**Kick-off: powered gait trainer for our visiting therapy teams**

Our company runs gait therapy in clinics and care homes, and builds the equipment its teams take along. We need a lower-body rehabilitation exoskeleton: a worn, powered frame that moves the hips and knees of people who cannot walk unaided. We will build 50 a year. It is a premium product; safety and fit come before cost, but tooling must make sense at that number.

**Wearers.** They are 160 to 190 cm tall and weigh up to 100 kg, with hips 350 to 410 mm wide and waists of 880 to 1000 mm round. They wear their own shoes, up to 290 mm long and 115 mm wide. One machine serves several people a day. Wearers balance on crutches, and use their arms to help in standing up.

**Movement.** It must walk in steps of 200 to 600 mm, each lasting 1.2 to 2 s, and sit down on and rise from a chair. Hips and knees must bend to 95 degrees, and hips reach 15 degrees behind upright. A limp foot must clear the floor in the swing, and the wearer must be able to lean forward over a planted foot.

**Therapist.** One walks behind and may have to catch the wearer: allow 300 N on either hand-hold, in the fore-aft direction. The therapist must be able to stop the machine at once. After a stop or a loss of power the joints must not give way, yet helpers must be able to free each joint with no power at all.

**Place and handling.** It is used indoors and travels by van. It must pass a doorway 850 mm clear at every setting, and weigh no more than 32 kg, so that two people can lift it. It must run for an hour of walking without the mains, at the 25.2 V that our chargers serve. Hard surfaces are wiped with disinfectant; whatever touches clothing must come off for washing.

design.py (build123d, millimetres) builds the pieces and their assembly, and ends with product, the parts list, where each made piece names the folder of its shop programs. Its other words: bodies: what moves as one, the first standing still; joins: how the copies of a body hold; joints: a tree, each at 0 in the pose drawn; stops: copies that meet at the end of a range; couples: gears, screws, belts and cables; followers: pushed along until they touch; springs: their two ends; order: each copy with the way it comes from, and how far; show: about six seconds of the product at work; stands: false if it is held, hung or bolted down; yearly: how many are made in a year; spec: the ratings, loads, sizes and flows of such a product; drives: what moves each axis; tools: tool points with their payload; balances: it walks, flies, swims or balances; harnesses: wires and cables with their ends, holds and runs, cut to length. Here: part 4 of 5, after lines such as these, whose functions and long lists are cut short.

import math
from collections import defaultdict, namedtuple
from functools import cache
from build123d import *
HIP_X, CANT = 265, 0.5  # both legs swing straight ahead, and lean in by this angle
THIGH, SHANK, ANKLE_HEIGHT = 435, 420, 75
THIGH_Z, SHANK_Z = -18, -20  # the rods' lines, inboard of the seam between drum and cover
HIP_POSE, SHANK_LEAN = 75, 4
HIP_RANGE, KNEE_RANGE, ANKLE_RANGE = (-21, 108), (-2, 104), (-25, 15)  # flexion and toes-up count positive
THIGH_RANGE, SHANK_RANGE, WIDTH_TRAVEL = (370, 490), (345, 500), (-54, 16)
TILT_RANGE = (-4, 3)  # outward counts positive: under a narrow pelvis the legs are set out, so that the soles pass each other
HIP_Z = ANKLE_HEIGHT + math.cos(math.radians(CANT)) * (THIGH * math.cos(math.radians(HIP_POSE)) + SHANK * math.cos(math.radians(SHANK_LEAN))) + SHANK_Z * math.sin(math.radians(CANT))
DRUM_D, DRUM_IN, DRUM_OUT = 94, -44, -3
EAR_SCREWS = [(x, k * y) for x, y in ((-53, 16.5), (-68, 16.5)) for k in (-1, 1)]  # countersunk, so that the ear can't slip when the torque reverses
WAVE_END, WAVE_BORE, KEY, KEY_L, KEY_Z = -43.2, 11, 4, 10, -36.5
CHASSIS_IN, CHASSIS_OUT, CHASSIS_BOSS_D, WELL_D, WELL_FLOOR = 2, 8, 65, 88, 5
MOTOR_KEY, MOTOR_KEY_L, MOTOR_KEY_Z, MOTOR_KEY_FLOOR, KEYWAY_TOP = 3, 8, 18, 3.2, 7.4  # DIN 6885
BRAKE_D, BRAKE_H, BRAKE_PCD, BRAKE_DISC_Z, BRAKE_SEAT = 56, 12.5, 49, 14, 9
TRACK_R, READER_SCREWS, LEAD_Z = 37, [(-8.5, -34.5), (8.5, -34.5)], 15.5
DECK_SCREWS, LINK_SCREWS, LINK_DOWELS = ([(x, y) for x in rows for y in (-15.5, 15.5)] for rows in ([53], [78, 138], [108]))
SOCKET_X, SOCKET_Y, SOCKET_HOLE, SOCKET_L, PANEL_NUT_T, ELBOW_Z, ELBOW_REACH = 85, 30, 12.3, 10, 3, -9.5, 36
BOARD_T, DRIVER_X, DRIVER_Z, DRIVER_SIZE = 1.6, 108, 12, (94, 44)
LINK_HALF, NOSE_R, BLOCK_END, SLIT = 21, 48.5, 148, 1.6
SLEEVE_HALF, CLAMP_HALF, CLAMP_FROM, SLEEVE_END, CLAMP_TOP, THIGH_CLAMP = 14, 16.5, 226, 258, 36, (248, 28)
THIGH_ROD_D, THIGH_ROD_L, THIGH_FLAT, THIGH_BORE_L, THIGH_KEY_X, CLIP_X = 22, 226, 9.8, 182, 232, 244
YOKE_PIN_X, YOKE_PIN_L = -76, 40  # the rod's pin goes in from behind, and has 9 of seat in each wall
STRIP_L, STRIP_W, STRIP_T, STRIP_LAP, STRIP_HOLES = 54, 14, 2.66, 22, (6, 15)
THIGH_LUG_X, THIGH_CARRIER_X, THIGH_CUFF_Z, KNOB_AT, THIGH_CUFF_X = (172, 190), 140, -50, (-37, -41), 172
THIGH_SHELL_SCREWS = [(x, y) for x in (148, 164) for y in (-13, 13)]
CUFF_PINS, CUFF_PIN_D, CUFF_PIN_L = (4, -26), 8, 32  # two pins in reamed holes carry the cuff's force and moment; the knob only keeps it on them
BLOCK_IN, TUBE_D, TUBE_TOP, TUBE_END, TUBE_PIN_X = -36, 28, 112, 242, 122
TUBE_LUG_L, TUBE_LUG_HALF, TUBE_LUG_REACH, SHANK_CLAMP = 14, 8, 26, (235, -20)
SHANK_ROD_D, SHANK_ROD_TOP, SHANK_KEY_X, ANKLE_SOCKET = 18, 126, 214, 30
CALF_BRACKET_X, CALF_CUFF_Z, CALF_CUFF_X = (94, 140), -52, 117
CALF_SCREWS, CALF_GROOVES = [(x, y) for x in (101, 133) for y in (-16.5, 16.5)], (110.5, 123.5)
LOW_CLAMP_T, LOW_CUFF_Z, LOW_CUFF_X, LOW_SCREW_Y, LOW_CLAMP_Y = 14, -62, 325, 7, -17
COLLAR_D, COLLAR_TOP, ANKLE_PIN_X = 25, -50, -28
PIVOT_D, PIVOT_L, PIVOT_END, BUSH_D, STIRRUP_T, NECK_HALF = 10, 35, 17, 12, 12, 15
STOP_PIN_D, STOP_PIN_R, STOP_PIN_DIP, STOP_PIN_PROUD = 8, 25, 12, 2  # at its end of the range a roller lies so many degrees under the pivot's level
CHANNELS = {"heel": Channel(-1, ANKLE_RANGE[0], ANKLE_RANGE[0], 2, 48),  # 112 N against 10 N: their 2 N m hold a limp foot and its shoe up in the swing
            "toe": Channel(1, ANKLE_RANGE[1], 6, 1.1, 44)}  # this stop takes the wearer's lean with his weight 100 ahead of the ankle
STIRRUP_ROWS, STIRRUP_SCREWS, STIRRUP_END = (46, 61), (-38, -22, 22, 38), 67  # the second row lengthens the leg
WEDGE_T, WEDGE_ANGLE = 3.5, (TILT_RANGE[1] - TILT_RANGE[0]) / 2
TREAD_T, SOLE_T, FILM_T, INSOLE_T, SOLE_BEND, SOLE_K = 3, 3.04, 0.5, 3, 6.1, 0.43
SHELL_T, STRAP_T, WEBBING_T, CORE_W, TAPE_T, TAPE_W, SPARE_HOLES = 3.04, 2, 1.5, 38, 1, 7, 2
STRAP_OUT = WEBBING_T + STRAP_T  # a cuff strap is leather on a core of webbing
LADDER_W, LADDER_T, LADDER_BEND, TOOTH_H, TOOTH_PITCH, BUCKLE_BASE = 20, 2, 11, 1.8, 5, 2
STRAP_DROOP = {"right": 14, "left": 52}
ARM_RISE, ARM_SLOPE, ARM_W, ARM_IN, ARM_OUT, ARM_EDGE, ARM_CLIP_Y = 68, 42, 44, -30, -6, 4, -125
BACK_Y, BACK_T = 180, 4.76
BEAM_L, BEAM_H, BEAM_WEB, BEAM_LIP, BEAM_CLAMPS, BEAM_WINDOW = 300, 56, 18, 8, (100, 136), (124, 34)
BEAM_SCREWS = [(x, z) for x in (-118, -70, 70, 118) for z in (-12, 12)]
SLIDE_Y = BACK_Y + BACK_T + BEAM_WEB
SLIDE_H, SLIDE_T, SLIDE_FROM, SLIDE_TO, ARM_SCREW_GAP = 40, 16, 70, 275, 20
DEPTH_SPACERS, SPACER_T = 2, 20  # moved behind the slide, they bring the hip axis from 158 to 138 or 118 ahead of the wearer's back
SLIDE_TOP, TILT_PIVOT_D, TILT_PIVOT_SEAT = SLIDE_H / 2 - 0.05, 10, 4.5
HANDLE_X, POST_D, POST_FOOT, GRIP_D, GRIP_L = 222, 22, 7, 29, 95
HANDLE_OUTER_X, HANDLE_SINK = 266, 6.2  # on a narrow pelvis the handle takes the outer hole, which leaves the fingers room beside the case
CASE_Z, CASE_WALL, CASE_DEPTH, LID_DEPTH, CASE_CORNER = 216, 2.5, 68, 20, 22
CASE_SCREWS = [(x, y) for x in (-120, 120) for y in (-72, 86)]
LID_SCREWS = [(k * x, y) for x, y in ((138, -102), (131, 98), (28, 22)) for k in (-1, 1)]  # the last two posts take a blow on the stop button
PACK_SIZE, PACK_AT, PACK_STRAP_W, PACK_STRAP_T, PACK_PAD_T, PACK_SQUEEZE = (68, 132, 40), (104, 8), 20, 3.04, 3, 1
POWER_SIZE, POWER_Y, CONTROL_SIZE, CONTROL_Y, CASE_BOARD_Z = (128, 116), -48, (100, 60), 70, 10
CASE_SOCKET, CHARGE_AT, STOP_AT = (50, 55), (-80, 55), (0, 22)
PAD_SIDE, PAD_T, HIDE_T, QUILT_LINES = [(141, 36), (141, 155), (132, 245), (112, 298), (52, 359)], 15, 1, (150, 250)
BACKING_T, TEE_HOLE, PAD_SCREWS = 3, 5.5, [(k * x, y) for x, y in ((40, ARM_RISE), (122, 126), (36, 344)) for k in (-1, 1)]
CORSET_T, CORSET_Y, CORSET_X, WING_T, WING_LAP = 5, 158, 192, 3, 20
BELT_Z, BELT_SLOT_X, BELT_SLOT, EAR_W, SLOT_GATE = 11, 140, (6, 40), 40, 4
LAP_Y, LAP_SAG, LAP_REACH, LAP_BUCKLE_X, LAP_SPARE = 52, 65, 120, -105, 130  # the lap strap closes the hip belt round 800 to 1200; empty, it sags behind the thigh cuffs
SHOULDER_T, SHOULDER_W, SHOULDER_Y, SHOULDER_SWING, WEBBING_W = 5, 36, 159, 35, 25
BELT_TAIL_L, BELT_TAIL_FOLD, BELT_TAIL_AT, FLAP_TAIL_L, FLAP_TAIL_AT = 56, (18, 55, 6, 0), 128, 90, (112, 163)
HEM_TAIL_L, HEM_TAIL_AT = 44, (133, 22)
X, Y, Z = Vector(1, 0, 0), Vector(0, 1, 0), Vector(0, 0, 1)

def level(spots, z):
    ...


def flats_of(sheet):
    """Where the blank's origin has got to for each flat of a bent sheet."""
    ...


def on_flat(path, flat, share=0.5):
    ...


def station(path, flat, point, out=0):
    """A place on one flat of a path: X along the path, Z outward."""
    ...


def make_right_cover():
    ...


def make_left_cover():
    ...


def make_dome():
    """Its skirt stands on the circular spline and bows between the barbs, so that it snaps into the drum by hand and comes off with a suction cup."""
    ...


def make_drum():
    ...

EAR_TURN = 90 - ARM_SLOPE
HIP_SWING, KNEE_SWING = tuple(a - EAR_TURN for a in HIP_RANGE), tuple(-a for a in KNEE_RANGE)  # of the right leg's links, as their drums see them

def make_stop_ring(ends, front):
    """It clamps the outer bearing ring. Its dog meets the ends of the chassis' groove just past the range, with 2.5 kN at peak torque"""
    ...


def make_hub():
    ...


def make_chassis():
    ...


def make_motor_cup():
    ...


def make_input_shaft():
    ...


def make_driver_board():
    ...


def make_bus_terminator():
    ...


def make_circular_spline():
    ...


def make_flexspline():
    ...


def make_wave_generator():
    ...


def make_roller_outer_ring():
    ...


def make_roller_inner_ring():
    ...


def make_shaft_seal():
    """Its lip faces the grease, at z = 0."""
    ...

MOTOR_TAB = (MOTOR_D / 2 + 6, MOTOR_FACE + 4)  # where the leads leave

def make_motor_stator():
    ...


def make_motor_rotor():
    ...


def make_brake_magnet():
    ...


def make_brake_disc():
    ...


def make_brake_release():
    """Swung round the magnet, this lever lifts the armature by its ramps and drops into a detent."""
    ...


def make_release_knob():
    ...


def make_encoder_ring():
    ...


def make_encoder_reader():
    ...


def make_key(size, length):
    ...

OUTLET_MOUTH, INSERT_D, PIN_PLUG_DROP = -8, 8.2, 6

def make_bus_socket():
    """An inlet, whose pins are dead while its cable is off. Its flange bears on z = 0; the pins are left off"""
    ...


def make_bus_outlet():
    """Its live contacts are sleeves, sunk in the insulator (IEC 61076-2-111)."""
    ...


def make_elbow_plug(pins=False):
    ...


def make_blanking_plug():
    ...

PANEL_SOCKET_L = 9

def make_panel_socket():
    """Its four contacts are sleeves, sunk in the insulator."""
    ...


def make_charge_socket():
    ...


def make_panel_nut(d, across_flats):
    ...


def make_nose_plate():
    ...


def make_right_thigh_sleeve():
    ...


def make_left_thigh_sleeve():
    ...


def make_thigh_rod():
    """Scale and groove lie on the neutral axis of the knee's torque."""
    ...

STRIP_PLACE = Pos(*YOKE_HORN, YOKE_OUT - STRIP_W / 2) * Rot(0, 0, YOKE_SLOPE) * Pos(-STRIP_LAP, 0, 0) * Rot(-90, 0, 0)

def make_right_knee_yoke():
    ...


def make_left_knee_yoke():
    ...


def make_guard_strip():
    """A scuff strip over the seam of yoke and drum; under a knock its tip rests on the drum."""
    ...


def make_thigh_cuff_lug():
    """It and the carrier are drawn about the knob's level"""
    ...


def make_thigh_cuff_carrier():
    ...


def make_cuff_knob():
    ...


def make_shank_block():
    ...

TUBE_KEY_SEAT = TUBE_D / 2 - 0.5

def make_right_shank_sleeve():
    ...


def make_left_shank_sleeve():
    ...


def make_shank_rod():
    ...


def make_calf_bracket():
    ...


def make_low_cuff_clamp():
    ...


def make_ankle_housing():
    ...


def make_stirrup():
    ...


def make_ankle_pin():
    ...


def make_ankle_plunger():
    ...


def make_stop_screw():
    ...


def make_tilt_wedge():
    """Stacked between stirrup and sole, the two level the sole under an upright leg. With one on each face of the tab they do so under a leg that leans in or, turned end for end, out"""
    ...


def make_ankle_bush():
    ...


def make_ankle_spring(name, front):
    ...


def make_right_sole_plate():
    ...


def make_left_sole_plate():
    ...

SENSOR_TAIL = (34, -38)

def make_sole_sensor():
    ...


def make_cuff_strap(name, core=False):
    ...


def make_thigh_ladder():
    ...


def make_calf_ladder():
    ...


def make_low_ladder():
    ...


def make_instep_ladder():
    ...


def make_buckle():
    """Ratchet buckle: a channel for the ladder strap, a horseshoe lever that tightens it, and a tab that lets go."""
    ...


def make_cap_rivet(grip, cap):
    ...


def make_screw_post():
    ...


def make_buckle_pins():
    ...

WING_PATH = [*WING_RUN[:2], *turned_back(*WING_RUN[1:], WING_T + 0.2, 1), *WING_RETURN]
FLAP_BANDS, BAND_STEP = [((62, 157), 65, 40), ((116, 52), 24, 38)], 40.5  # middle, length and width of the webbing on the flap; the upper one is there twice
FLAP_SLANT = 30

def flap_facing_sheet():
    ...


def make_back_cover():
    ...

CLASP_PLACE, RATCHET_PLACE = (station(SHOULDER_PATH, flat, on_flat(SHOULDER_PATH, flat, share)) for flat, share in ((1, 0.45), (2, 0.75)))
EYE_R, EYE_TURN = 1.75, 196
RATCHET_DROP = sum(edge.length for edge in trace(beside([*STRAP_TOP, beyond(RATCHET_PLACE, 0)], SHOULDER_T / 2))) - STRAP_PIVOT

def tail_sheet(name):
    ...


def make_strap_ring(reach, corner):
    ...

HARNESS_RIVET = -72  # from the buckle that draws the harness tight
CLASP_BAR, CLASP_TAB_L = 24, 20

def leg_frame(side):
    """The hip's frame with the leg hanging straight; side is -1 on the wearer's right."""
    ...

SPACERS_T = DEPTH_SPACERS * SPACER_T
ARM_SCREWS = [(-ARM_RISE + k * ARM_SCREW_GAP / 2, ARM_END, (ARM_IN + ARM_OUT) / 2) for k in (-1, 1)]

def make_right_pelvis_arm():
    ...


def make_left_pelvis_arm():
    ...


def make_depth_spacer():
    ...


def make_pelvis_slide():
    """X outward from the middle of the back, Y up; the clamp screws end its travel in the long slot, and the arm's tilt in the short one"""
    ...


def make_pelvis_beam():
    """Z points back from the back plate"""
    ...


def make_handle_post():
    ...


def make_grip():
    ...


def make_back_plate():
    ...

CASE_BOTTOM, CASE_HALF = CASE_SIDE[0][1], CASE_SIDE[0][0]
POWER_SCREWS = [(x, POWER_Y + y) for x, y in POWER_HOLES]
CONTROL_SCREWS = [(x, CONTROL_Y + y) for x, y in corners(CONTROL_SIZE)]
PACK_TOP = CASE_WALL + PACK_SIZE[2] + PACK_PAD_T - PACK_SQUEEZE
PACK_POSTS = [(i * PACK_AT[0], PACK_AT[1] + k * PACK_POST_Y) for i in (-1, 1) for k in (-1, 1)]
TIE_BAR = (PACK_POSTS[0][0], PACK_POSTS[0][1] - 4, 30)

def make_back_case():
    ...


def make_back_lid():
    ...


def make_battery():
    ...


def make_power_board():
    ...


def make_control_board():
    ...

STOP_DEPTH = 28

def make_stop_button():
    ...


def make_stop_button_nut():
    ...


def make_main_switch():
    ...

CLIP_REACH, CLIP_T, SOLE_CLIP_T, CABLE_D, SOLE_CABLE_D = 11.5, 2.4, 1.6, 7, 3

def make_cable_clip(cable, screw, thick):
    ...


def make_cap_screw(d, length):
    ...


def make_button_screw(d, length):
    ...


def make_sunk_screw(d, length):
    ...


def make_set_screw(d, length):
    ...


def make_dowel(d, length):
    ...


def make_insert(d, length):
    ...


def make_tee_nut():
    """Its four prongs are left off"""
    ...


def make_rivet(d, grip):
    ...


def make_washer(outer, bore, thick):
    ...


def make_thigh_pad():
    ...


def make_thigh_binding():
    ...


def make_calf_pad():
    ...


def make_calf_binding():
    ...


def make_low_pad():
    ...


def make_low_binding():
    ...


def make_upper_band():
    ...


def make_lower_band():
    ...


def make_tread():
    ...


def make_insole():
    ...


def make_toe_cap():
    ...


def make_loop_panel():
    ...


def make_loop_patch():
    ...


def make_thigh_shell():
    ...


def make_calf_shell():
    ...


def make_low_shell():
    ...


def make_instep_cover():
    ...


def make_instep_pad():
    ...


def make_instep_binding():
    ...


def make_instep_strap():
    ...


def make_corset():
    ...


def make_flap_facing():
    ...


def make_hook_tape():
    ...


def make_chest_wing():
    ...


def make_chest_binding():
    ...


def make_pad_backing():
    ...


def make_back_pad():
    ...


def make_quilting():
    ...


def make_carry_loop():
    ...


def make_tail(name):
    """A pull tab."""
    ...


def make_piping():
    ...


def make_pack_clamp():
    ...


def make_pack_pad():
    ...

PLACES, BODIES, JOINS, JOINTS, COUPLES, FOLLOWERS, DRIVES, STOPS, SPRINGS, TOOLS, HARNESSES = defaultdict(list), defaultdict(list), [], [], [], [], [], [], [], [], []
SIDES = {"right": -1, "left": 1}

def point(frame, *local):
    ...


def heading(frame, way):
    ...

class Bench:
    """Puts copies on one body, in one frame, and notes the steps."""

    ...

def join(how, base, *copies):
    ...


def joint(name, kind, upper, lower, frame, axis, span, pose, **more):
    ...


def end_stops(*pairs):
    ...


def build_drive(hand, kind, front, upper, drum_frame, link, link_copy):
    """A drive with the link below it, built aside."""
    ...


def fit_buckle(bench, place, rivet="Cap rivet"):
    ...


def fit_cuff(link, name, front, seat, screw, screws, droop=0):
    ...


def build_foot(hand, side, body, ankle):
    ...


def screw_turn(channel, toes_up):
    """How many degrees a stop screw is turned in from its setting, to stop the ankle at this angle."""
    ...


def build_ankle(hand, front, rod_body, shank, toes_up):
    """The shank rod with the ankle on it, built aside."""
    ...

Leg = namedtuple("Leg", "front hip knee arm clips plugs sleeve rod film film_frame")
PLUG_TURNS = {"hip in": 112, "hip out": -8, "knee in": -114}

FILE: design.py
def fit_leg(main, hand):
    side = SIDES[hand]
    front, over, title = -side, Rot(90 + 90 * side, 0, 0), hand.title()
    flank, thigh_body, yoke_body, shank_body, rod_body = (f"{hand} {part}" for part in ("pelvis arm", "thigh", "thigh rod", "shank", "shank rod"))
    knee_pose = HIP_POSE + front * SHANK_LEAN
    thigh = leg_frame(side) * Rot(0, 0, front * HIP_POSE)
    yoke = thigh * Pos(THIGH, 0, 0)
    shank = yoke * Rot(0, 0, -front * knee_pose)

    rail = Pos(0, SLIDE_Y + SLIDE_T / 2, HIP_Z + ARM_RISE)
    bench = main.on(f"{hand} pelvis slide", rail)
    slide = bench.put("Pelvis slide", Y, Plane((0, 0, 0), x_dir=X * side, z_dir=Y * front).location)
    clamps = [(side * x, SLIDE_T / 2, 0) for x in BEAM_CLAMPS]
    main.on(frame=rail).fasten("Washer M8", clamps, Y)
    inner, outer = main.on(frame=rail).fasten("Cap screw M8x35", [(x, y + 1.6, z) for x, y, z in clamps], Y)
    joint(f"{hand} width", "slide", main.body, bench.body, rail * Pos(side * BEAM_CLAMPS[0], 0, 0), X * side, WIDTH_TRAVEL, 0, holds_by=["Pelvis beam-1", slide])
    end_stops((slide, outer), (slide, inner))
    post = bench.put("Handle post", Z, Pos(side * HANDLE_X, 0, SLIDE_TOP))
    bench.fasten("Cap screw M6x45", [(side * HANDLE_X, 0, HANDLE_SINK - SLIDE_TOP)], -Z, 60)
    join("press", post, bench.put("Grip", Z, Pos(side * HANDLE_X, 0, SLIDE_TOP + POST_FOOT), 100))
    arm, tilting = bench.on(flank, leg_frame(side)), bench.on(flank)
    arm.put(f"{title} pelvis arm", Y * front)
    feet = [(rail.inverse() * arm.frame * Pos(x, front * y, z)).position for x, y, z in ARM_SCREWS]
    *_, spacer = (tilting.put("Depth spacer", X * side, Plane(feet[0] + Y * k * SPACER_T, x_dir=feet[1] - feet[0], z_dir=Y).location) for k in range(DEPTH_SPACERS))
    tilting.fasten("Pivot sleeve", [feet[0] - Y * TILT_PIVOT_SEAT], Y, 70)
    tilting.fasten("Washer M8", [p + Y * (SPACERS_T + SLIDE_T) for p in feet], Y)
    _, slotted = tilting.fasten("Cap screw M8x75", [p + Y * (SPACERS_T + SLIDE_T + 1.6) for p in feet], Y, 80)  # 12.9, at 27 kN each; the faces stay dry
    joint(f"{hand} hip tilt", "hinge", bench.body, flank, rail * Pos(feet[0] + Y * SPACERS_T), Y * front, TILT_RANGE, -CANT, holds_by=[slide, spacer])
    end_stops((slide, slotted), (slide, slotted))
    arm_clip = arm.put("Cable clip", Z, Pos(-ARM_RISE + 6, front * ARM_CLIP_Y, ARM_OUT) * Rot(0, 0, 180))
    arm.fasten("Button screw M4x8", [(-ARM_RISE + 6, front * ARM_CLIP_Y, ARM_OUT + CLIP_T)], Z)

    link, ear = Bench(thigh_body, thigh), arm.frame * Rot(0, 0, front * EAR_TURN)
    sleeve = link.put(f"{title} thigh sleeve")
    hip = build_drive(hand, "hip", front, flank, ear, link, sleeve)
    arm.steps.append({"group": f"{hand} hip drive", "steps": hip.bench.steps})
    arm.step([f"@{hand} hip drive"], path=[[v * 160 for v in heading(ear, X)]])
    arm.on(frame=ear).fasten("Bright screw M6x30", level(EAR_SCREWS, DRUM_IN), -Z)
    joint(f"{hand} hip", "hinge", flank, thigh_body, thigh, Z * front, HIP_RANGE, HIP_POSE)

    slider = Bench(yoke_body, yoke)
    fork = slider.put(f"{title} knee yoke")
    rod = slider.put("Thigh rod", -X, Pos(-THIGH, 0, THIGH_Z))
    join("glue", fork, rod)  # rods and shank sleeves slip in wet with retaining compound, and are turned and slid until their pins enter
    join("press", fork, *slider.fasten("Dowel 5x40", [(YOKE_PIN_X, front * YOKE_PIN_L / 2, THIGH_Z)], -Y * front, 50))
    guard = Pos(0, 0, STRIP_PLACE.position.Z) * over * Pos(0, 0, -STRIP_PLACE.position.Z) * STRIP_PLACE
    slider.on(frame=yoke * guard).put("Guard strip", Z)
    slider.on(frame=yoke * guard).fasten("Bright screw M3x8", [(x, 0, STRIP_T) for x in STRIP_HOLES], Z)
    upper = main.on(thigh_body, thigh)
    upper.mount(f"{hand} thigh slider", slider, X, 130)
    key, = upper.fasten("Cap screw M5x10", [(THIGH_KEY_X, 0, THIGH_Z - CLAMP_HALF)], -Z)
    upper.fasten("Cap screw M6x30", [(THIGH_CLAMP[0], front * THIGH_CLAMP[1], THIGH_Z + CLAMP_HALF)], Z)
    joint(f"{hand} thigh length", "slide", thigh_body, yoke_body, thigh * Pos(THIGH_KEY_X, 0, THIGH_Z), X, THIGH_RANGE, THIGH, holds_by=[sleeve, rod])
    end_stops((rod, key), (rod, key))
    thigh_clip = upper.put("Cable clip", -Y * front, Plane((CLIP_X, -front * LINK_HALF, THIGH_Z), x_dir=Z, z_dir=-Y * front).location)
    upper.fasten("Button screw M4x8", [(CLIP_X, -front * (LINK_HALF + CLIP_T), THIGH_Z)], -Y * front)

    link = Bench(shank_body, shank)
    head = link.put("Shank block")
    tube = link.put(f"{title} shank sleeve", X, Pos(0, 0, SHANK_Z))
    join("glue", head, tube)
    join("press", head, *link.fasten("Dowel 5x12", [(TUBE_PIN_X, 0, CHASSIS_IN - 12.5)], Z))
    knee = build_drive(hand, "knee", front, yoke_body, yoke, link, head)
    main.on(frame=yoke).mount(f"{hand} knee drive", knee.bench, X, 120)
    main.on(yoke_body, yoke).fasten("Bright screw M6x30", level(EAR_SCREWS, DRUM_IN), -Z)
    joint(f"{hand} knee", "hinge", yoke_body, shank_body, shank, -Z * front, KNEE_RANGE, knee_pose)

    lower = main.on(shank_body, shank)
    built, ankle, rod, heel_stop = build_ankle(hand, front, rod_body, shank, front * SHANK_LEAN)
    foot, film, film_frame = build_foot(hand, side, f"{hand} foot", ankle)
    tab, x, z = built.on(foot.body, ankle), STIRRUP_ROWS[0], -STIRRUP_T / 2 - 2 * WEDGE_T - SOLE_T
    tab.put("Tilt wedge", -Z, Pos(x, 0, -STIRRUP_T / 2) * Rot(0, 180, 0), 20)
    tab.put("Tilt wedge", -Z, Pos(x, 0, z + SOLE_T), 20)
    tab.mount(f"{hand} sole", foot, X)
    tab.fasten("Cap screw M6x20", [(x, y, z) for y in STIRRUP_SCREWS], -Z, 25)
    sole_clip = tab.put("Sole clip", -Z, Plane((x, 0, z), x_dir=-X, z_dir=-Z).location, 20)
    tab.fasten("Button screw M4x20", [(x, 0, z - SOLE_CLIP_T)], -Z, 25)
    lower.mount(f"{hand} lower leg", built, X, 170)
    key, = lower.fasten("Cap screw M5x6", [(SHANK_KEY_X, 0, SHANK_Z + TUBE_KEY_SEAT)], Z)
    lower.fasten("Cap screw M5x16", [(SHANK_CLAMP[0], front * SHANK_CLAMP[1], SHANK_Z + TUBE_LUG_HALF)], Z)
    joint(f"{hand} shank length", "slide", shank_body, rod_body, shank * Pos(SHANK_KEY_X, 0, SHANK_Z), X, SHANK_RANGE, SHANK, holds_by=[tube, rod])
    end_stops((rod, key), (rod, key))
    joint(f"{hand} ankle", "hinge", rod_body, foot.body, ankle, Z * front, ANKLE_RANGE, front * SHANK_LEAN, holds_by=heel_stop,
          after={f"{hand} toe stop": screw_turn(CHANNELS["toe"], ANKLE_RANGE[1])})  # its range ends where the plungers' travel does

    mount = Pos(0, 0, KNOB_AT[1]) * over
    upper.put("Thigh cuff lug", -Z, mount)
    upper.fasten("Cap screw M5x20", [(sum(THIGH_LUG_X) / 2, y, THIGH_CUFF_Z + 5.5) for _, y in LINK_DOWELS], -Z)
    carrier = upper.put("Thigh cuff carrier", -Z, mount)
    join("press", carrier, *upper.fasten("Dowel 8x32", [(THIGH_LUG_X[0] - CUFF_PIN_L / 2, front * y, KNOB_AT[1]) for y in CUFF_PINS], X, 35))
    upper.fasten("Cuff knob", [(THIGH_LUG_X[1], front * KNOB_AT[0], KNOB_AT[1])], X)
    lower.put("Calf bracket", -Z)
    plugs = {}
    for name, drive, k, piece, drop in (("hip in", hip, 1, "Elbow plug", 0), ("hip out", hip, -1, "Elbow pin plug", PIN_PLUG_DROP), ("knee in", knee, -1, "Elbow plug", 0)):
        place = drive.frame * Pos(SOCKET_X, k * front * SOCKET_Y, CHASSIS_IN - drop) * Rot(0, 0, front * PLUG_TURNS[name])
        plugs[name] = (drive.sockets[k > 0], main.on(drive.bench.body, place).put(piece, -Z, travel=30), place)
    fit_cuff(upper, "Thigh", front, (THIGH_CUFF_X, 0, THIGH_CUFF_Z - SHELL_T), "Button screw M4x12", THIGH_SHELL_SCREWS, STRAP_DROOP[hand])
    fit_cuff(lower, "Calf", front, (CALF_CUFF_X, 0, CALF_CUFF_Z - SHELL_T), "Button screw M4x25", CALF_SCREWS)
    fit_cuff(lower.on(rod_body), "Low", front, (LOW_CUFF_X, 0, LOW_CUFF_Z - SHELL_T), "Button screw M4x10", [(LOW_CUFF_X, -LOW_SCREW_Y), (LOW_CUFF_X, LOW_SCREW_Y)])
    return Leg(front, hip, knee, arm.frame, (arm_clip, thigh_clip, sole_clip), plugs, tube, rod, film, film_frame)


REAR = Plane((0, BACK_Y + BACK_T, HIP_Z), x_dir=-X, z_dir=Y).location
FACING = Plane((0, BACK_Y, HIP_Z), x_dir=X, z_dir=-Y).location
CASE = REAR * Pos(0, CASE_Z, 0)
SWITCH_PLACE = Plane((0, CASE_BOTTOM, CASE_SOCKET[1]), x_dir=X, z_dir=-Y).location
CHARGE_PLACE = Plane((-CASE_HALF, *CHARGE_AT), x_dir=Y, z_dir=-X).location
BUS_PLACES = [Plane((-side * CASE_SOCKET[0], CASE_BOTTOM, CASE_SOCKET[1]), x_dir=X, z_dir=Y).location for side in SIDES.values()]
STOP_PLACE = Pos(*STOP_AT, CASE_DEPTH + LID_DEPTH)


def fit_back_unit(main):
    bench = main.on(frame=CASE)
    case = bench.put("Back case", Z)
    join("press", case, *bench.fasten("Insert M4x6", level(LID_SCREWS, CASE_DEPTH) + level(PACK_POSTS, PACK_TOP), Z), *bench.fasten("Insert M3x6", level(POWER_SCREWS + CONTROL_SCREWS, CASE_BOARD_Z), Z, 70))
    bench.fasten("Washer M4", level(CASE_SCREWS, CASE_WALL), Z, 80)
    bench.fasten("Button screw M4x8", level(CASE_SCREWS, CASE_WALL + 0.8), Z, 80)
    for place in BUS_PLACES:
        bench.put("Bus outlet", -Y, place, 20)
        bench.put("Panel nut", Y, place * Pos(0, 0, CASE_WALL + PANEL_NUT_T), 20)
    bench.put("Charge socket", -X, CHARGE_PLACE, 15)  # two pins, so that the charger fits no stimulator socket
    bench.put("Panel nut", X, CHARGE_PLACE * Pos(0, 0, -CASE_WALL), 20)
    bench.step([bench.copy("Power board", Pos(0, POWER_Y, CASE_BOARD_Z)), bench.copy("Control board", Pos(0, CONTROL_Y, CASE_BOARD_Z))], Z, 70)
    bench.fasten("Cap screw M3x8", level(POWER_SCREWS + CONTROL_SCREWS, CASE_BOARD_Z + BOARD_T), Z, 70)
    join("snap", case, bench.put("Main switch", -Y, SWITCH_PLACE, 20))
    for x in (-PACK_AT[0], PACK_AT[0]):
        _, pad, clamp = (bench.put(piece, Z, Pos(x, PACK_AT[1], z), 70) for piece, z in (("Battery", CASE_WALL), ("Pack pad", PACK_TOP), ("Pack clamp", PACK_TOP)))
        join("glue", clamp, pad)
    bench.fasten("Button screw M4x8", level(PACK_POSTS, PACK_TOP + PACK_STRAP_T), Z)


def fit_lid(main):
    bench = main.on(frame=CASE)
    lid = bench.aside()
    lid.put("Back lid", place=Pos(0, 0, CASE_DEPTH))
    lid.put("Stop button", Z, STOP_PLACE)
    lid.put("Stop button nut", -Z, STOP_PLACE * Pos(0, 0, -CASE_WALL - 6))
    bench.mount("lid", lid, Z)
    bench.fasten("Button screw M4x12", level(LID_SCREWS, CASE_DEPTH + 4), Z)


def fit_cushion(main):
    plate = main.on(frame=FACING)
    join("glue", "Back plate-1", *(plate.put("Piping", Z, Pos(0, 0, STRAP_T / 2) * Rot(0, turn, 0)) for turn in (0, 180)))
    bench = plate.aside()
    backing = bench.put("Pad backing")
    join("press", backing, *bench.fasten("Tee nut", level(PAD_SCREWS, BACKING_T), Z))
    join("glue", backing, bench.put("Back pad", Z))
    cover = bench.put("Back cover", Z)
    join("glue", backing, cover)
    join("sew", cover, bench.put("Quilting", Z), bench.put("Hook panel", Z), bench.put("Carry loop", Y, Pos(0, PAD_SIDE[-1][1], 2)))  # the loop lifts the cushion only
    plate.mount("cushion", bench, Z)
    plate.fasten("Button screw M4x8", level(PAD_SCREWS, -BACK_T), -Z, 80)


def fit_harness(main):
    """No seam holds corset, belt and straps to the frame: they slip out of the back plate's gated slots and peel off the hook panel, for washing or for another size."""
    waist = main.on(frame=Pos(0, 0, HIP_Z))
    belt, corset, wing = waist.put("Hip belt", place=Pos(0, 0, BELT_Z), in_place="threaded"), waist.put("Corset", in_place="wound"), waist.put("Chest wing", in_place="wound")
    facing = waist.put("Flap facing", -Y, travel=10)
    join("sew", corset, belt, facing, wing, waist.put("Hook tape", Y, travel=10), waist.put("Corset binding", in_place="wound"))
    join("sew", wing, waist.put("Chest binding", in_place="wound"))
    flap = flap_facing_sheet().plane.location
    next_band = flap * Pos(Vector(0, -BAND_STEP).rotate(Axis.Z, FLAP_SLANT)) * flap.inverse()
    upper, _, lower, hem = trims = [waist.put(piece, -Y, place, 10) for piece, place in (("Upper band", Location()), ("Upper band", next_band), ("Lower band", Location()), ("Flap binding", Location()))]
    join("sew", facing, *trims)
    outside = Plane(station(WING_PATH, 4, on_flat(WING_PATH, 4, 0.4), WING_T))
    on_wing = Plane(outside.origin + Z * BELT_TAIL_AT, x_dir=-Z, z_dir=outside.z_dir).location
    on_band, on_hem = (flap * Pos(*spot, -lift) * Rot(0, 0, FLAP_SLANT) * Rot(0, 180, 0) for spot, lift in ((FLAP_TAIL_AT, WEBBING_T), (HEM_TAIL_AT, TAPE_T)))
    for name, place, base in (("Belt", on_wing, wing), ("Flap", on_band, upper), ("Hem", on_hem, hem)):
        sheet = tail_sheet(name)
        tail, eye = waist.on(frame=waist.frame * place), flats_of(sheet)[-2] * Pos(sheet.bends[-1][0], 0, WEBBING_T + EYE_R)
        join("sew", base, tail.step([tail.copy(f"{name} tail"), tail.copy(f"{name} ring", eye)], Z, 20)[0])
    lap = Bench(main.body, waist.frame * Pos(0, LAP_Y, BELT_Z) * Rot(LAP_SAG, 0, 0))
    catch = lap.put("Lap buckle", place=Plane((LAP_BUCKLE_X, -LAP_REACH - WEBBING_T / 2, 0), x_dir=-X, z_dir=-Y).location)
    short = lap.put("Right lap strap", in_place="threaded")
    join("sew", short, catch)
    join("sew", belt, short, lap.put("Left lap strap", in_place="threaded"))
    waist.on(frame=lap.frame).mount("lap strap", lap, -Y, 120)
    for hand, side in SIDES.items():
        hung = waist.on(frame=Plane((0, SHOULDER_Y, HIP_Z), x_dir=X * side, z_dir=-Y * side).location)
        clasp = Bench(main.body, hung.frame * CLASP_PLACE * Pos(0, 0, SHOULDER_T))
        strap = hung.put(f"{hand.title()} shoulder strap", in_place="wound")
        buckle = clasp.put("Strap buckle", place=Pos(0, 0, WEBBING_T))
        tab = clasp.put("Buckle tab", place=Rot(0, 0, 180) * Pos(-CLASP_BAR - CLASP_TAB_L, 0), in_place="threaded")
        hung.on(frame=clasp.frame).mount(f"{hand} clasp", clasp, Z, 20)
        hung.put(f"{hand.title()} strap head", in_place="threaded")  # its end is a sewn eye
        join("sew", tab, strap, buckle)  # it is sewn shut round the buckle's lower bar
        if side < 0:
            low = hung.on(frame=Pos(0, -RATCHET_DROP * math.tan(math.radians(SHOULDER_SWING)), 0) * hung.frame)
            tail = low.put("Shoulder strap end", in_place="wound")
            tensioner = Bench(main.body, low.frame * RATCHET_PLACE * Pos(0, 0, SHOULDER_T + STRAP_T) * Rot(0, 0, SHOULDER_SWING))
            join("sew", tail, tensioner.put("Harness patch"), short)
            fit_buckle(tensioner, Location())
            tensioner.put("Harness ladder", place=Rot(90, 0, 0), in_place="threaded")
            join("sew", strap, tensioner.put("Harness patch", -Z, Pos(HARNESS_RIVET, 0), 12))
            tensioner.fasten("Rivet 4x4", [(HARNESS_RIVET, 0, LADDER_T)], Z, 12)
            hung.on(frame=tensioner.frame).mount("tensioner", tensioner, Z, 8)
        else:
            join("sew", hung.put("Strap link", in_place="wound"), strap, belt)


MAIN = Bench("back", REAR)
MAIN.put("Back plate")
MAIN.put("Pelvis beam", Z, Pos(0, ARM_RISE, 0))
MAIN.fasten("Button screw M6x16", [(x, ARM_RISE + z, -BACK_T) for x, z in BEAM_SCREWS], -Z)
fit_back_unit(MAIN)
fit_cushion(MAIN)
fit_lid(MAIN)
LEGS = {hand: fit_leg(MAIN, hand) for hand in SIDES}
fit_harness(MAIN)
for place in BUS_PLACES:
    MAIN.on(frame=CASE).put("Straight plug", -Y, place * Pos(0, 0, -PIN_PLUG_DROP), 20)


# ---------------------------------------------------------------- wiring
# Packs: two in parallel, 25.2 V, a 20 A blade fuse each.
# Motor rail: through K1 and K2 in series (30 A at 30 V DC each) and a 16 A time-lag cartridge for each leg, on 2.5 mm2 (1.5 in PTFE) and contacts of 16 A (M12) and 30 A (XT60).
# A leg draws 4 A while walking, 13 A for the 3 s of standing up (15.6 A on empty packs) and 24 A in a stumble, which the cartridge bears for half an hour;
# after 5 s the drivers hold a leg to 15 A. A 47 ohm charges the rail's capacitors first; a chopper holds it under 31 V when the joints brake.
# AUX rail: through the main switch, both contacts of the stop button and a 1 A fuse for each leg, to the four brakes and the drivers' 12 V (gates),
# 5 V (Hall sensors, encoder) and 3.3 V (logic, sole). The relays' coils hang on the same contacts, so a stop cuts the motors twice, takes the gate drive
# away and closes all four brakes, with no firmware. Helpers then open each brake by its knob.
# 5 V 2 A on the power board feeds the controller, which tests both relays for a welded contact before it closes them. The charger locks them out.
# Driver board: J1, J2 motor rail; J9, J10 AUX and CAN; J3 motor (9 A rated, 21 A peak); J4 Hall sensors and thermistor; J5 encoder; J6 brake; J7 sole;
# J8 two optically isolated trigger contacts for a separate, self-powered muscle stimulator.
# Power board: J1, J2 packs; J3, J4 the legs' motor rail; J9, J10 their AUX and CAN; J5 main switch; J6 stop button; J7 charger; J8 controller.
# CAN: one line from knee to knee through both hips and the power board, with the controller on a short stub. Each knee's driver board ends it
# with 120 ohm (R24); on the hips' boards those pads stay empty.
COLOURS = ["red", "black", "yellow", "violet", "white", "orange", "grey", "blue", "brown", "pink"]
CUT = {"pack": 85, "leg": 40, "leg bus": 62, "switch": 52, "charge": (64, 120), "stop": 105, "controller": 60,  # free lengths
       "socket": 48, "socket bus": 66, "motor": 46, "hall": 30, "encoder": 70, "brake": 34, "stimulator": {1: 100, -1: 85},
       "pelvis": 315, "hip": 362, "thigh": 128, "knee": 565, "shank": 60, "spare loop": 274, "ankle": 198, "sole": 43}


def end(copy, by, frame, at, out, row=None, **more):
    return {"on": copy, "by": by, "at": point(frame, *at), "out": heading(frame, out), **({} if row is None else {"row": heading(frame, row)}), **more}


def hold(how, copy, frame, at, along):
    return {how: copy, "at": point(frame, *at), "along": heading(frame, along)}


def way(frame, *spots):
    return [point(frame, *p) for p in spots]


def signals(nets, size="AWG28", amps=0.1):
    return [(net, f"{size} silicone", amps) for net in nets.split()]


LEG_AMPS = 13


def lead(name, after, start, board, ref, wires, length, via=(), pins=None, tie=None, **plug):
    """Loose wires from a unit to a connector of a board, pin by pin."""
    HARNESSES.append({"name": name.capitalize(), "after": after, "ends": {"unit": start, "board": {"board": board, "ref": ref, **plug}},
                      **({"holds": {"tie": tie}, "runs": [["unit", length[0], "tie", length[1], *via, "board"]]} if tie else {"runs": [["unit", length, *via, "board"]]}),
                      "wires": [[net, f"unit.{k + 1}", f"board.{pins[k] if pins else k + 1}", f"{size} {COLOURS[k]}", amps] for k, (net, size, amps) in enumerate(wires)]})


def socket_leads(name, after, socket, board, refs, rails, lengths, ways=((), ()), **plug):
    """A panel socket's two heavy leads go to an XT60, its three light ones to a JST PH."""
    heavy, light = (end(socket, "lead", place_of(socket), (0, y, SOCKET_L), Z, X, pitch=pitch) for y, pitch in ((-1.8, 4), (2, 2.3)))
    lead(name, after, heavy, board, refs[0], [(net, "1.5 mm2 PTFE", LEG_AMPS) for net in (rails[0], "GND")], lengths[0], ways[0], pins=(2, 1), fitted_in_place=True, **plug)
    lead(f"{name} bus", after, light, board, refs[1], signals(rails[1], "AWG24", 0.7) + signals("CANH CANL", "AWG24"), lengths[1], ways[1], keyed=plug["keyed"])


def bus_cable(name, first, second, clip, before, behind):
    cores = [("+24V", "brown", LEG_AMPS), ("GND", "blue", LEG_AMPS), ("AUX", "grey 0.34 mm2", 0.7), ("CANH", "white 0.34 mm2", 0.1), ("CANL", "black 0.34 mm2", 0.1)]
    HARNESSES.append({"name": name.capitalize(), "ends": {"a": first, "b": second}, "holds": {"clip": clip}, "runs": [["a", *before, "clip", *behind, "b"]],
                      "cables": [{"kind": "2x2.5 + 3x0.34 robot cable with a twisted pair", "d": CABLE_D, "from": "a", "to": "b", "cores": [[net, str(k), str(k), *core] for k, (net, *core) in enumerate(cores, 1)]}]})


def place_of(copy):
    piece, _, count = copy.rpartition("-")
    return PLACES[piece][int(count) - 1]


def wire_drive(name, drive, front):
    frame, board, (x, z) = drive.frame, drive.board, MOTOR_TAB
    for socket, k, what in zip(drive.sockets, (-front, front), ("rear", "front")):
        socket_leads(f"{name} {what} socket", board, socket, board, ("J1", "J9") if k < 0 else ("J2", "J10"), ("+24V", "AUX"), (CUT["socket"], CUT["socket bus"]),
                     ((), way(frame, (SOCKET_X + 12, k * 28, 28), (SOCKET_X + 30, k * 19, 33))), keyed="both carry the same bus", exit=heading(frame, Y * k))
    lead(f"{name} motor", board, end(drive.stator, "lead", frame, (x, 0, z), X, Y, pitch=3.5), board, "J3", signals("U V W", "AWG18", 9), CUT["motor"], way(frame, (66, 0, 40)))
    lead(f"{name} Hall sensors", board, end(drive.stator, "lead", frame, (x, 12, z), X, Y), board, "J4", signals("+5V GND HALL1 HALL2 HALL3 NTC"), CUT["hall"])
    lead(f"{name} encoder", board, end(drive.reader, "lead", frame, (4, -34, LEAD_Z), X, Y), board, "J5", signals("+5V GND CLOCK DATA"), CUT["encoder"], way(frame, (24, -25, LEAD_Z), (42, -8, LEAD_Z)))
    lead(f"{name} stimulator socket", board, end(drive.electrodes, "solder", place_of(drive.electrodes), (0, 0, -PANEL_SOCKET_L), -Z, X), board, "J8", signals("FLEX_C FLEX_E EXTEND_C EXTEND_E", "AWG26"), CUT["stimulator"][front],
         way(frame, (66, 28, 30), (84, 18, 30), (84, -8, 32)) if front > 0 else way(frame, (58, -24, 40), (80, -22, 38)))
    lead(f"{name} brake", board, end(drive.brake, "lead", frame, (math.sqrt(BRAKE_D ** 2 / 4 - 49), 7, LEAD_Z), X, Y), board, "J6", signals("AUX BRAKE", "AWG26", 0.25), CUT["brake"])


def wire_leg(hand, leg, count):
    def side(*spots):
        return [(x, leg.front * y, z) for x, y, z in spots]

    def elbow(name):
        socket, plug, place = leg.plugs[name]
        return end(socket, "M12 power 5", place, (ELBOW_REACH, 0, ELBOW_Z), X, drawn=plug)

    wire_drive(f"{hand} hip", leg.hip, leg.front)
    wire_drive(f"{hand} knee", leg.knee, leg.front)
    plug, shank = f"Straight plug-{count}", leg.knee.frame
    arm_clip, thigh_clip, sole_clip = (hold("by", clip, place_of(clip), (-CLIP_REACH, 0, d / 2), Y) for clip, d in zip(leg.clips, (CABLE_D + CLIP_T, CABLE_D + CLIP_T, SOLE_CABLE_D + SOLE_CLIP_T)))
    bus_cable(f"{hand} hip cable", end(f"Bus outlet-{count}", "M12 power 5", place_of(plug), (0, 0, -ELBOW_REACH), -Z, drawn=plug), elbow("hip in"), arm_clip,
              [CUT["pelvis"], *way(REAR, (leg.front * 110, 18, 55), (leg.front * 225, 36, 40))], [CUT["hip"], *way(leg.arm, *side((-6, -92, 24), (-44, -22, 70), (-80, 46, 54)))])
    bus_cable(f"{hand} thigh cable", elbow("hip out"), elbow("knee in"), thigh_clip, [CUT["thigh"]], [CUT["knee"], *way(leg.hip.frame, *side((304, -70, -24), (280, -200, 10), (290, -220, 60), (330, -160, 50)))])  # a wide loop behind the calf cuff takes the knee's swing at every thigh length

    upper, lower = side((TUBE_END - 48, -(TUBE_D + SOLE_CABLE_D) / 2, SHANK_Z), (SHANK + COLLAR_TOP - 20, 0, SHANK_Z + (SHANK_ROD_D + SOLE_CABLE_D) / 2))
    HARNESSES.append({"name": f"{hand.title()} sole cable",
                      "ends": {"board": {"board": leg.knee.board, "ref": "J7", "after": leg.knee.board}, "sole": end(leg.film, "mould", leg.film_frame, (*SENSOR_TAIL, leg.front * SOLE_CABLE_D / 2), Y, X)},
                      "holds": {"upper": hold("tie", leg.sleeve, shank, upper, X), "lower": hold("tie", leg.rod, shank, lower, X), "clip": sole_clip},
                      "runs": [["board", CUT["shank"], "upper", CUT["spare loop"], *way(shank, *side((226, -48, 6), (272, -74, 36), (316, -26, 16))), "lower", CUT["ankle"], *way(shank, *side((SHANK, -58, SHANK_Z - 14), (SHANK + 50, -56, SHANK_Z - 20))), "clip", CUT["sole"], "sole"]],
                      "cables": [{"kind": "5x0.08 flex cable", "d": SOLE_CABLE_D, "from": "board", "to": "sole", "cores": [[net, str(k), str(k), COLOURS[k - 1], 0.01] for k, net in enumerate("+3V3 CELL1 CELL2 CELL3 CELL4".split(), 1)]}]})

def wire_back_unit():
    board, last, (x, y, z) = "Power board-1", "Pack clamp-2", TIE_BAR
    for k, (side, pack, hand) in enumerate(((-1, "A", "left"), (1, "B", "right")), 1):
        socket = f"Bus outlet-{3 - k}"
        lead(f"{hand} pack", last, end(f"Battery-{k}", "lead", CASE, (side * (PACK_AT[0] - PACK_SIZE[0] / 2), 44, 32), X * -side, Y), board, f"J{k}", signals(f"PACK_{pack} GND", "AWG14", LEG_AMPS), CUT["pack"],
             way(CASE, (side * 50, 14, 54)), pins=(2, 1), keyed="either pack suits either socket")
        socket_leads(f"{hand} leg socket", last, socket, board, (f"J{k + 2}", f"J{k + 8}"), (f"LEG_{pack}", f"AUX_{pack}"), (CUT["leg"], CUT["leg bus"]), keyed="each reaches only its own socket")
    lead("main switch", last, end("Main switch-1", "spade 4.8", CASE * SWITCH_PLACE, (0, 0, -11), -Z, X, pitch=7), board, "J5", signals("STANDBY ON", "AWG22", 1.7), CUT["switch"])
    lead("charge socket", last, end("Charge socket-1", "solder", CASE * CHARGE_PLACE, (0, 0, -PANEL_SOCKET_L), -Z, X, pitch=3.5), board, "J7", signals("CHARGER GND", "AWG20", 3), CUT["charge"], way(CASE, (-66, -56, 44), (-38, -24, 46)),
         tie=hold("tie", "Back case-1", CASE, (x + 11, y - 4.1, z), X))
    lead("stop button", last, end("Stop button-1", "solder", CASE * STOP_PLACE, (0, 0, -STOP_DEPTH), -Z, X, pitch=4), board, "J6", signals("ON HALF HALF ARMED", "AWG22", 1.5), CUT["stop"], way(CASE, (8, 48, 40), (16, 30, 36)))
    lead("controller", last, {"board": "Control board-1", "ref": "J1"}, board, "J8", signals("+5V GND", "AWG26", 0.5) + signals("CANH CANL ENABLE STOPPED V_PACKS V_DRIVES V_LINK", "AWG26"), CUT["controller"])


wire_back_unit()
for count, (hand, leg) in enumerate(LEGS.items(), 1):
    wire_leg(hand, leg, count)


if __name__ == "__main__":
    assembly = Compound(children=[
        *[place * make_back_plate() for place in PLACES["Back plate"]],  # Back plate
        *[place * make_pelvis_beam() for place in PLACES["Pelvis beam"]],  # Pelvis beam
        *[place * make_button_screw(6, 16) for place in PLACES["Button screw M6x16"]],  # Button screw M6x16
        *[place * make_back_case() for place in PLACES["Back case"]],  # Back case
        *[place * make_insert(4, 6) for place in PLACES["Insert M4x6"]],  # Insert M4x6
        *[place * make_insert(3, 6) for place in PLACES["Insert M3x6"]],  # Insert M3x6
        *[place * make_washer(9, 4.3, 0.8) for place in PLACES["Washer M4"]],  # Washer M4
        *[place * make_button_screw(4, 8) for place in PLACES["Button screw M4x8"]],  # Button screw M4x8
        *[place * make_bus_socket() for place in PLACES["Bus socket"]],  # Bus socket
        *[place * make_bus_outlet() for place in PLACES["Bus outlet"]],  # Bus outlet
        *[place * make_panel_nut(12, 15) for place in PLACES["Panel nut"]],  # Panel nut
        *[place * make_charge_socket() for place in PLACES["Charge socket"]],  # Charge socket
        *[place * make_main_switch() for place in PLACES["Main switch"]],  # Main switch
        *[place * make_power_board() for place in PLACES["Power board"]],  # Power board
        *[place * make_control_board() for place in PLACES["Control board"]],  # Control board
        *[place * make_cap_screw(3, 8) for place in PLACES["Cap screw M3x8"]],  # Cap screw M3x8
        *[place * make_battery() for place in PLACES["Battery"]],  # Battery
        *[place * make_pack_pad() for place in PLACES["Pack pad"]],  # Pack pad
        *[place * make_pack_clamp() for place in PLACES["Pack clamp"]],  # Pack clamp
        *[place * make_piping() for place in PLACES["Piping"]],  # Piping
        *[place * make_pad_backing() for place in PLACES["Pad backing"]],  # Pad backing
        *[place * make_tee_nut() for place in PLACES["Tee nut"]],  # Tee nut
        *[place * make_back_pad() for place in PLACES["Back pad"]],  # Back pad
        *[place * make_back_cover() for place in PLACES["Back cover"]],  # Back cover
        *[place * make_quilting() for place in PLACES["Quilting"]],  # Quilting
        *[place * make_carry_loop() for place in PLACES["Carry loop"]],  # Carry loop
        *[place * make_back_lid() for place in PLACES["Back lid"]],  # Back lid
        *[place * make_stop_button() for place in PLACES["Stop button"]],  # Stop button
        *[place * make_stop_button_nut() for place in PLACES["Stop button nut"]],  # Stop button nut
        *[place * make_button_screw(4, 12) for place in PLACES["Button screw M4x12"]],  # Button screw M4x12
        *[place * make_pelvis_slide() for place in PLACES["Pelvis slide"]],  # Pelvis slide
        *[place * make_washer(16, 8.4, 1.6) for place in PLACES["Washer M8"]],  # Washer M8
        *[place * make_cap_screw(8, 35) for place in PLACES["Cap screw M8x35"]],  # Cap screw M8x35
        *[place * make_handle_post() for place in PLACES["Handle post"]],  # Handle post
        *[place * make_cap_screw(6, 45) for place in PLACES["Cap screw M6x45"]],  # Cap screw M6x45
        *[place * make_grip() for place in PLACES["Grip"]],  # Grip
        *[place * make_right_pelvis_arm() for place in PLACES["Right pelvis arm"]],  # Right pelvis arm
        *[place * make_depth_spacer() for place in PLACES["Depth spacer"]],  # Depth spacer
        *[place * make_washer(TILT_PIVOT_D, 8.2, 20 + SPACERS_T) for place in PLACES["Pivot sleeve"]],  # Pivot sleeve
        *[place * make_cap_screw(8, 75) for place in PLACES["Cap screw M8x75"]],  # Cap screw M8x75
        *[place * make_cable_clip(CABLE_D, 4, CLIP_T) for place in PLACES["Cable clip"]],  # Cable clip
        *[place * make_right_thigh_sleeve() for place in PLACES["Right thigh sleeve"]],  # Right thigh sleeve
        *[place * make_drum() for place in PLACES["Drum"]],  # Drum
        *[place * make_roller_outer_ring() for place in PLACES["Roller outer ring"]],  # Roller outer ring
        *[place * make_roller_inner_ring() for place in PLACES["Roller inner ring"]],  # Roller inner ring
        *[place * make_dowel(3, 8) for place in PLACES["Dowel 3x8"]],  # Dowel 3x8
        *[place * make_stop_ring(HIP_SWING, 1) for place in PLACES["Right hip stop ring"]],  # Right hip stop ring
        *[place * make_stop_ring(HIP_SWING, -1) for place in PLACES["Left hip stop ring"]],  # Left hip stop ring
        *[place * make_button_screw(3, 8) for place in PLACES["Button screw M3x8"]],  # Button screw M3x8
        *[place * make_encoder_ring() for place in PLACES["Encoder ring"]],  # Encoder ring
        *[place * make_hub() for place in PLACES["Hub"]],  # Hub
        *[place * make_shaft_seal() for place in PLACES["Shaft seal"]],  # Shaft seal
        *[place * make_chassis() for place in PLACES["Chassis"]],  # Chassis
        *[place * make_flexspline() for place in PLACES["Flexspline"]],  # Flexspline
        *[place * make_cap_screw(5, 25) for place in PLACES["Cap screw M5x25"]],  # Cap screw M5x25
        *[place * make_circular_spline() for place in PLACES["Circular spline"]],  # Circular spline
        *[place * make_button_screw(4, 16) for place in PLACES["Button screw M4x16"]],  # Button screw M4x16
        *[place * make_encoder_reader() for place in PLACES["Encoder reader"]],  # Encoder reader
        *[place * make_button_screw(2.5, 4) for place in PLACES["Button screw M2.5x4"]],  # Button screw M2.5x4
        *[place * make_motor_stator() for place in PLACES["Motor stator"]],  # Motor stator
        *[place * make_motor_rotor() for place in PLACES["Motor rotor"]],  # Motor rotor
        *[place * make_input_shaft() for place in PLACES["Input shaft"]],  # Input shaft
        *[place * make_set_screw(3, 4) for place in PLACES["Set screw M3x4"]],  # Set screw M3x4
        *[place * make_motor_cup() for place in PLACES["Motor cup"]],  # Motor cup
        *[place * make_sunk_screw(5, 10) for place in PLACES["Sunk screw M5x10"]],  # Sunk screw M5x10
        *[place * make_key(MOTOR_KEY, MOTOR_KEY_L) for place in PLACES["Motor key"]],  # Motor key
        *[place * make_key(KEY, KEY_L) for place in PLACES["Key"]],  # Key
        *[place * make_wave_generator() for place in PLACES["Wave generator"]],  # Wave generator
        *[place * make_washer(15, 4.3, 1) for place in PLACES["Large washer M4"]],  # Large washer M4
        *[place * make_dome() for place in PLACES["Dome"]],  # Dome
        *[place * make_dowel(5, 12) for place in PLACES["Dowel 5x12"]],  # Dowel 5x12
        *[place * make_sunk_screw(5, 16) for place in PLACES["Sunk screw M5x16"]],  # Sunk screw M5x16
        *[place * make_sunk_screw(5, 25) for place in PLACES["Sunk screw M5x25"]],  # Sunk screw M5x25
        *[place * make_nose_plate() for place in PLACES["Nose plate"]],  # Nose plate
        *[place * make_washer(6, 3.2, DRIVER_Z - CHASSIS_OUT) for place in PLACES["Spacer"]],  # Spacer
        *[place * make_driver_board() for place in PLACES["Driver board"]],  # Driver board
        *[place * make_bus_terminator() for place in PLACES["Bus terminator"]],  # Bus terminator
        *[place * make_cap_screw(3, 10) for place in PLACES["Cap screw M3x10"]],  # Cap screw M3x10
        *[place * make_right_cover() for place in PLACES["Right cover"]],  # Right cover
        *[place * make_panel_socket() for place in PLACES["Panel socket"]],  # Panel socket
        *[place * make_button_screw(2.5, 6) for place in PLACES["Socket screw"]],  # Socket screw
        *[place * make_button_screw(3, 12) for place in PLACES["Button screw M3x12"]],  # Button screw M3x12
        *[place * make_sunk_screw(6, 30) for place in PLACES["Bright screw M6x30"]],  # Bright screw M6x30
        *[place * make_right_knee_yoke() for place in PLACES["Right knee yoke"]],  # Right knee yoke
        *[place * make_left_knee_yoke() for place in PLACES["Left knee yoke"]],  # Left knee yoke
        *[place * make_thigh_rod() for place in PLACES["Thigh rod"]],  # Thigh rod
        *[place * make_dowel(5, YOKE_PIN_L) for place in PLACES["Dowel 5x40"]],  # Dowel 5x40
        *[place * make_guard_strip() for place in PLACES["Guard strip"]],  # Guard strip
        *[place * make_sunk_screw(3, 8) for place in PLACES["Bright screw M3x8"]],  # Bright screw M3x8
        *[place * make_cap_screw(5, 10) for place in PLACES["Cap screw M5x10"]],  # Cap screw M5x10
        *[place * make_cap_screw(6, 30) for place in PLACES["Cap screw M6x30"]],  # Cap screw M6x30
        *[place * make_shank_block() for place in PLACES["Shank block"]],  # Shank block
        *[place * make_right_shank_sleeve() for place in PLACES["Right shank sleeve"]],  # Right shank sleeve
        *[place * make_stop_ring(KNEE_SWING, 1) for place in PLACES["Right knee stop ring"]],  # Right knee stop ring
        *[place * make_stop_ring(KNEE_SWING, -1) for place in PLACES["Left knee stop ring"]],  # Left knee stop ring
        *[place * make_brake_magnet() for place in PLACES["Brake magnet"]],  # Brake magnet
        *[place * make_brake_disc() for place in PLACES["Brake disc"]],  # Brake disc
        *[place * make_brake_release() for place in PLACES["Brake release"]],  # Brake release
        *[place * make_release_knob() for place in PLACES["Release knob"]],  # Release knob
        *[place * make_blanking_plug() for place in PLACES["Blanking plug"]],  # Blanking plug
        *[place * make_ankle_housing() for place in PLACES["Ankle housing"]],  # Ankle housing
        *[place * make_shank_rod() for place in PLACES["Shank rod"]],  # Shank rod
        *[place * make_dowel(STOP_PIN_D, STIRRUP_T) for place in PLACES["Stop pin"]],  # Stop pin
        *[place * make_ankle_pin() for place in PLACES["Ankle pin"]],  # Ankle pin
        *[place * make_stirrup() for place in PLACES["Stirrup"]],  # Stirrup
        *[place * make_ankle_bush() for place in PLACES["Ankle bush"]],  # Ankle bush
        *[place * make_ankle_spring("heel", 1) for place in PLACES["Right heel spring"]],  # Right heel spring
        *[place * make_ankle_plunger() for place in PLACES["Ankle plunger"]],  # Ankle plunger
        *[place * make_stop_screw() for place in PLACES["Stop screw"]],  # Stop screw
        *[place * make_set_screw(5, 12) for place in PLACES["Lock screw"]],  # Lock screw
        *[place * make_ankle_spring("toe", 1) for place in PLACES["Right toe spring"]],  # Right toe spring
        *[place * make_low_cuff_clamp() for place in PLACES["Low cuff clamp"]],  # Low cuff clamp
        *[place * make_cap_screw(5, 16) for place in PLACES["Cap screw M5x16"]],  # Cap screw M5x16
        *[place * make_right_sole_plate() for place in PLACES["Right sole plate"]],  # Right sole plate
        *[place * make_tread() for place in PLACES["Tread"]],  # Tread
        *[place * make_sole_sensor() for place in PLACES["Sole sensor"]],  # Sole sensor
        *[place * make_toe_cap() for place in PLACES["Toe cap"]],  # Toe cap
        *[place * make_insole() for place in PLACES["Insole"]],  # Insole
        *[place * make_instep_strap() for place in PLACES["Instep strap"]],  # Instep strap
        *[place * make_rivet(4, SOLE_T + STRAP_T) for place in PLACES["Rivet 4x5"]],  # Rivet 4x5
        *[place * make_instep_cover() for place in PLACES["Instep cover"]],  # Instep cover
        *[place * make_instep_binding() for place in PLACES["Instep binding"]],  # Instep binding
        *[place * make_buckle() for place in PLACES["Buckle"]],  # Buckle
        *[place * make_buckle_pins() for place in PLACES["Buckle pins"]],  # Buckle pins
        *[place * make_cap_rivet(STRAP_T, 9) for place in PLACES["Cap rivet"]],  # Cap rivet
        *[place * make_instep_pad() for place in PLACES["Instep pad"]],  # Instep pad
        *[place * make_instep_ladder() for place in PLACES["Instep ladder"]],  # Instep ladder
        *[place * make_cable_clip(SOLE_CABLE_D, 4, SOLE_CLIP_T) for place in PLACES["Sole clip"]],  # Sole clip
        *[place * make_tilt_wedge() for place in PLACES["Tilt wedge"]],  # Tilt wedge
        *[place * make_cap_screw(6, 20) for place in PLACES["Cap screw M6x20"]],  # Cap screw M6x20
        *[place * make_button_screw(4, 20) for place in PLACES["Button screw M4x20"]],  # Button screw M4x20
        *[place * make_cap_screw(5, 6) for place in PLACES["Cap screw M5x6"]],  # Cap screw M5x6
        *[place * make_thigh_cuff_lug() for place in PLACES["Thigh cuff lug"]],  # Thigh cuff lug
        *[place * make_cap_screw(5, 20) for place in PLACES["Cap screw M5x20"]],  # Cap screw M5x20
        *[place * make_thigh_cuff_carrier() for place in PLACES["Thigh cuff carrier"]],  # Thigh cuff carrier
        *[place * make_dowel(CUFF_PIN_D, CUFF_PIN_L) for place in PLACES["Dowel 8x32"]],  # Dowel 8x32
        *[place * make_cuff_knob() for place in PLACES["Cuff knob"]],  # Cuff knob
        *[place * make_calf_bracket() for place in PLACES["Calf bracket"]],  # Calf bracket
        *[place * make_elbow_plug() for place in PLACES["Elbow plug"]],  # Elbow plug
        *[place * make_elbow_plug(pins=True) for place in PLACES["Elbow pin plug"]],  # Elbow pin plug
        *[place * make_thigh_shell() for place in PLACES["Thigh shell"]],  # Thigh shell
        *[place * make_thigh_pad() for place in PLACES["Thigh pad"]],  # Thigh pad
        *[place * make_loop_panel() for place in PLACES["Loop panel"]],  # Loop panel
        *[place * make_loop_patch() for place in PLACES["Loop patch"]],  # Loop patch
        *[place * make_cuff_strap("Thigh", core=True) for place in PLACES["Thigh core"]],  # Thigh core
        *[place * make_cuff_strap("Thigh") for place in PLACES["Thigh strap"]],  # Thigh strap
        *[place * make_thigh_binding() for place in PLACES["Thigh binding"]],  # Thigh binding
        *[place * make_screw_post() for place in PLACES["Screw post"]],  # Screw post
        *[place * make_cap_rivet(STRAP_OUT, 15) for place in PLACES["Buckle rivet"]],  # Buckle rivet
        *[place * make_button_screw(4, 8) for place in PLACES["Domed screw M4x8"]],  # Domed screw M4x8
        *[place * make_button_screw(4, 6) for place in PLACES["Domed screw M4x6"]],  # Domed screw M4x6
        *[place * make_thigh_ladder() for place in PLACES["Thigh ladder"]],  # Thigh ladder
        *[place * make_calf_shell() for place in PLACES["Calf shell"]],  # Calf shell
        *[place * make_button_screw(4, 25) for place in PLACES["Button screw M4x25"]],  # Button screw M4x25
        *[place * make_calf_pad() for place in PLACES["Calf pad"]],  # Calf pad
        *[place * make_cuff_strap("Calf", core=True) for place in PLACES["Calf core"]],  # Calf core
        *[place * make_cuff_strap("Calf") for place in PLACES["Calf strap"]],  # Calf strap
        *[place * make_calf_binding() for place in PLACES["Calf binding"]],  # Calf binding
        *[place * make_calf_ladder() for place in PLACES["Calf ladder"]],  # Calf ladder
        *[place * make_low_shell() for place in PLACES["Low shell"]],  # Low shell
        *[place * make_button_screw(4, 10) for place in PLACES["Button screw M4x10"]],  # Button screw M4x10
        *[place * make_low_pad() for place in PLACES["Low pad"]],  # Low pad
        *[place * make_cuff_strap("Low", core=True) for place in PLACES["Low core"]],  # Low core
        *[place * make_cuff_strap("Low") for place in PLACES["Low strap"]],  # Low strap
        *[place * make_low_binding() for place in PLACES["Low binding"]],  # Low binding
        *[place * make_low_ladder() for place in PLACES["Low ladder"]],  # Low ladder
        *[place * make_left_pelvis_arm() for place in PLACES["Left pelvis arm"]],  # Left pelvis arm
        *[place * make_left_thigh_sleeve() for place in PLACES["Left thigh sleeve"]],  # Left thigh sleeve
        *[place * make_left_cover() for place in PLACES["Left cover"]],  # Left cover
        *[place * make_left_shank_sleeve() for place in PLACES["Left shank sleeve"]],  # Left shank sleeve
        *[place * make_ankle_spring("heel", -1) for place in PLACES["Left heel spring"]],  # Left heel spring
        *[place * make_ankle_spring("toe", -1) for place in PLACES["Left toe spring"]],  # Left toe spring
        *[place * make_left_sole_plate() for place in PLACES["Left sole plate"]],  # Left sole plate
        *[place * make_corset() for place in PLACES["Corset"]],  # Corset
        *[place * make_flap_facing() for place in PLACES["Flap facing"]],  # Flap facing
        *[place * make_chest_wing() for place in PLACES["Chest wing"]],  # Chest wing
        *[place * make_hook_tape() for place in PLACES["Hook tape"]],  # Hook tape
        *[place * make_chest_binding() for place in PLACES["Chest binding"]],  # Chest binding
        *[place * make_upper_band() for place in PLACES["Upper band"]],  # Upper band
        *[place * make_lower_band() for place in PLACES["Lower band"]],  # Lower band
        *[place * make_tail("Belt") for place in PLACES["Belt tail"]],  # Belt tail
        *[place * make_strap_ring(26, 13.5) for place in PLACES["Belt ring"]],  # Belt ring
        *[place * make_tail("Flap") for place in PLACES["Flap tail"]],  # Flap tail
        *[place * make_tail("Hem") for place in PLACES["Hem tail"]],  # Hem tail
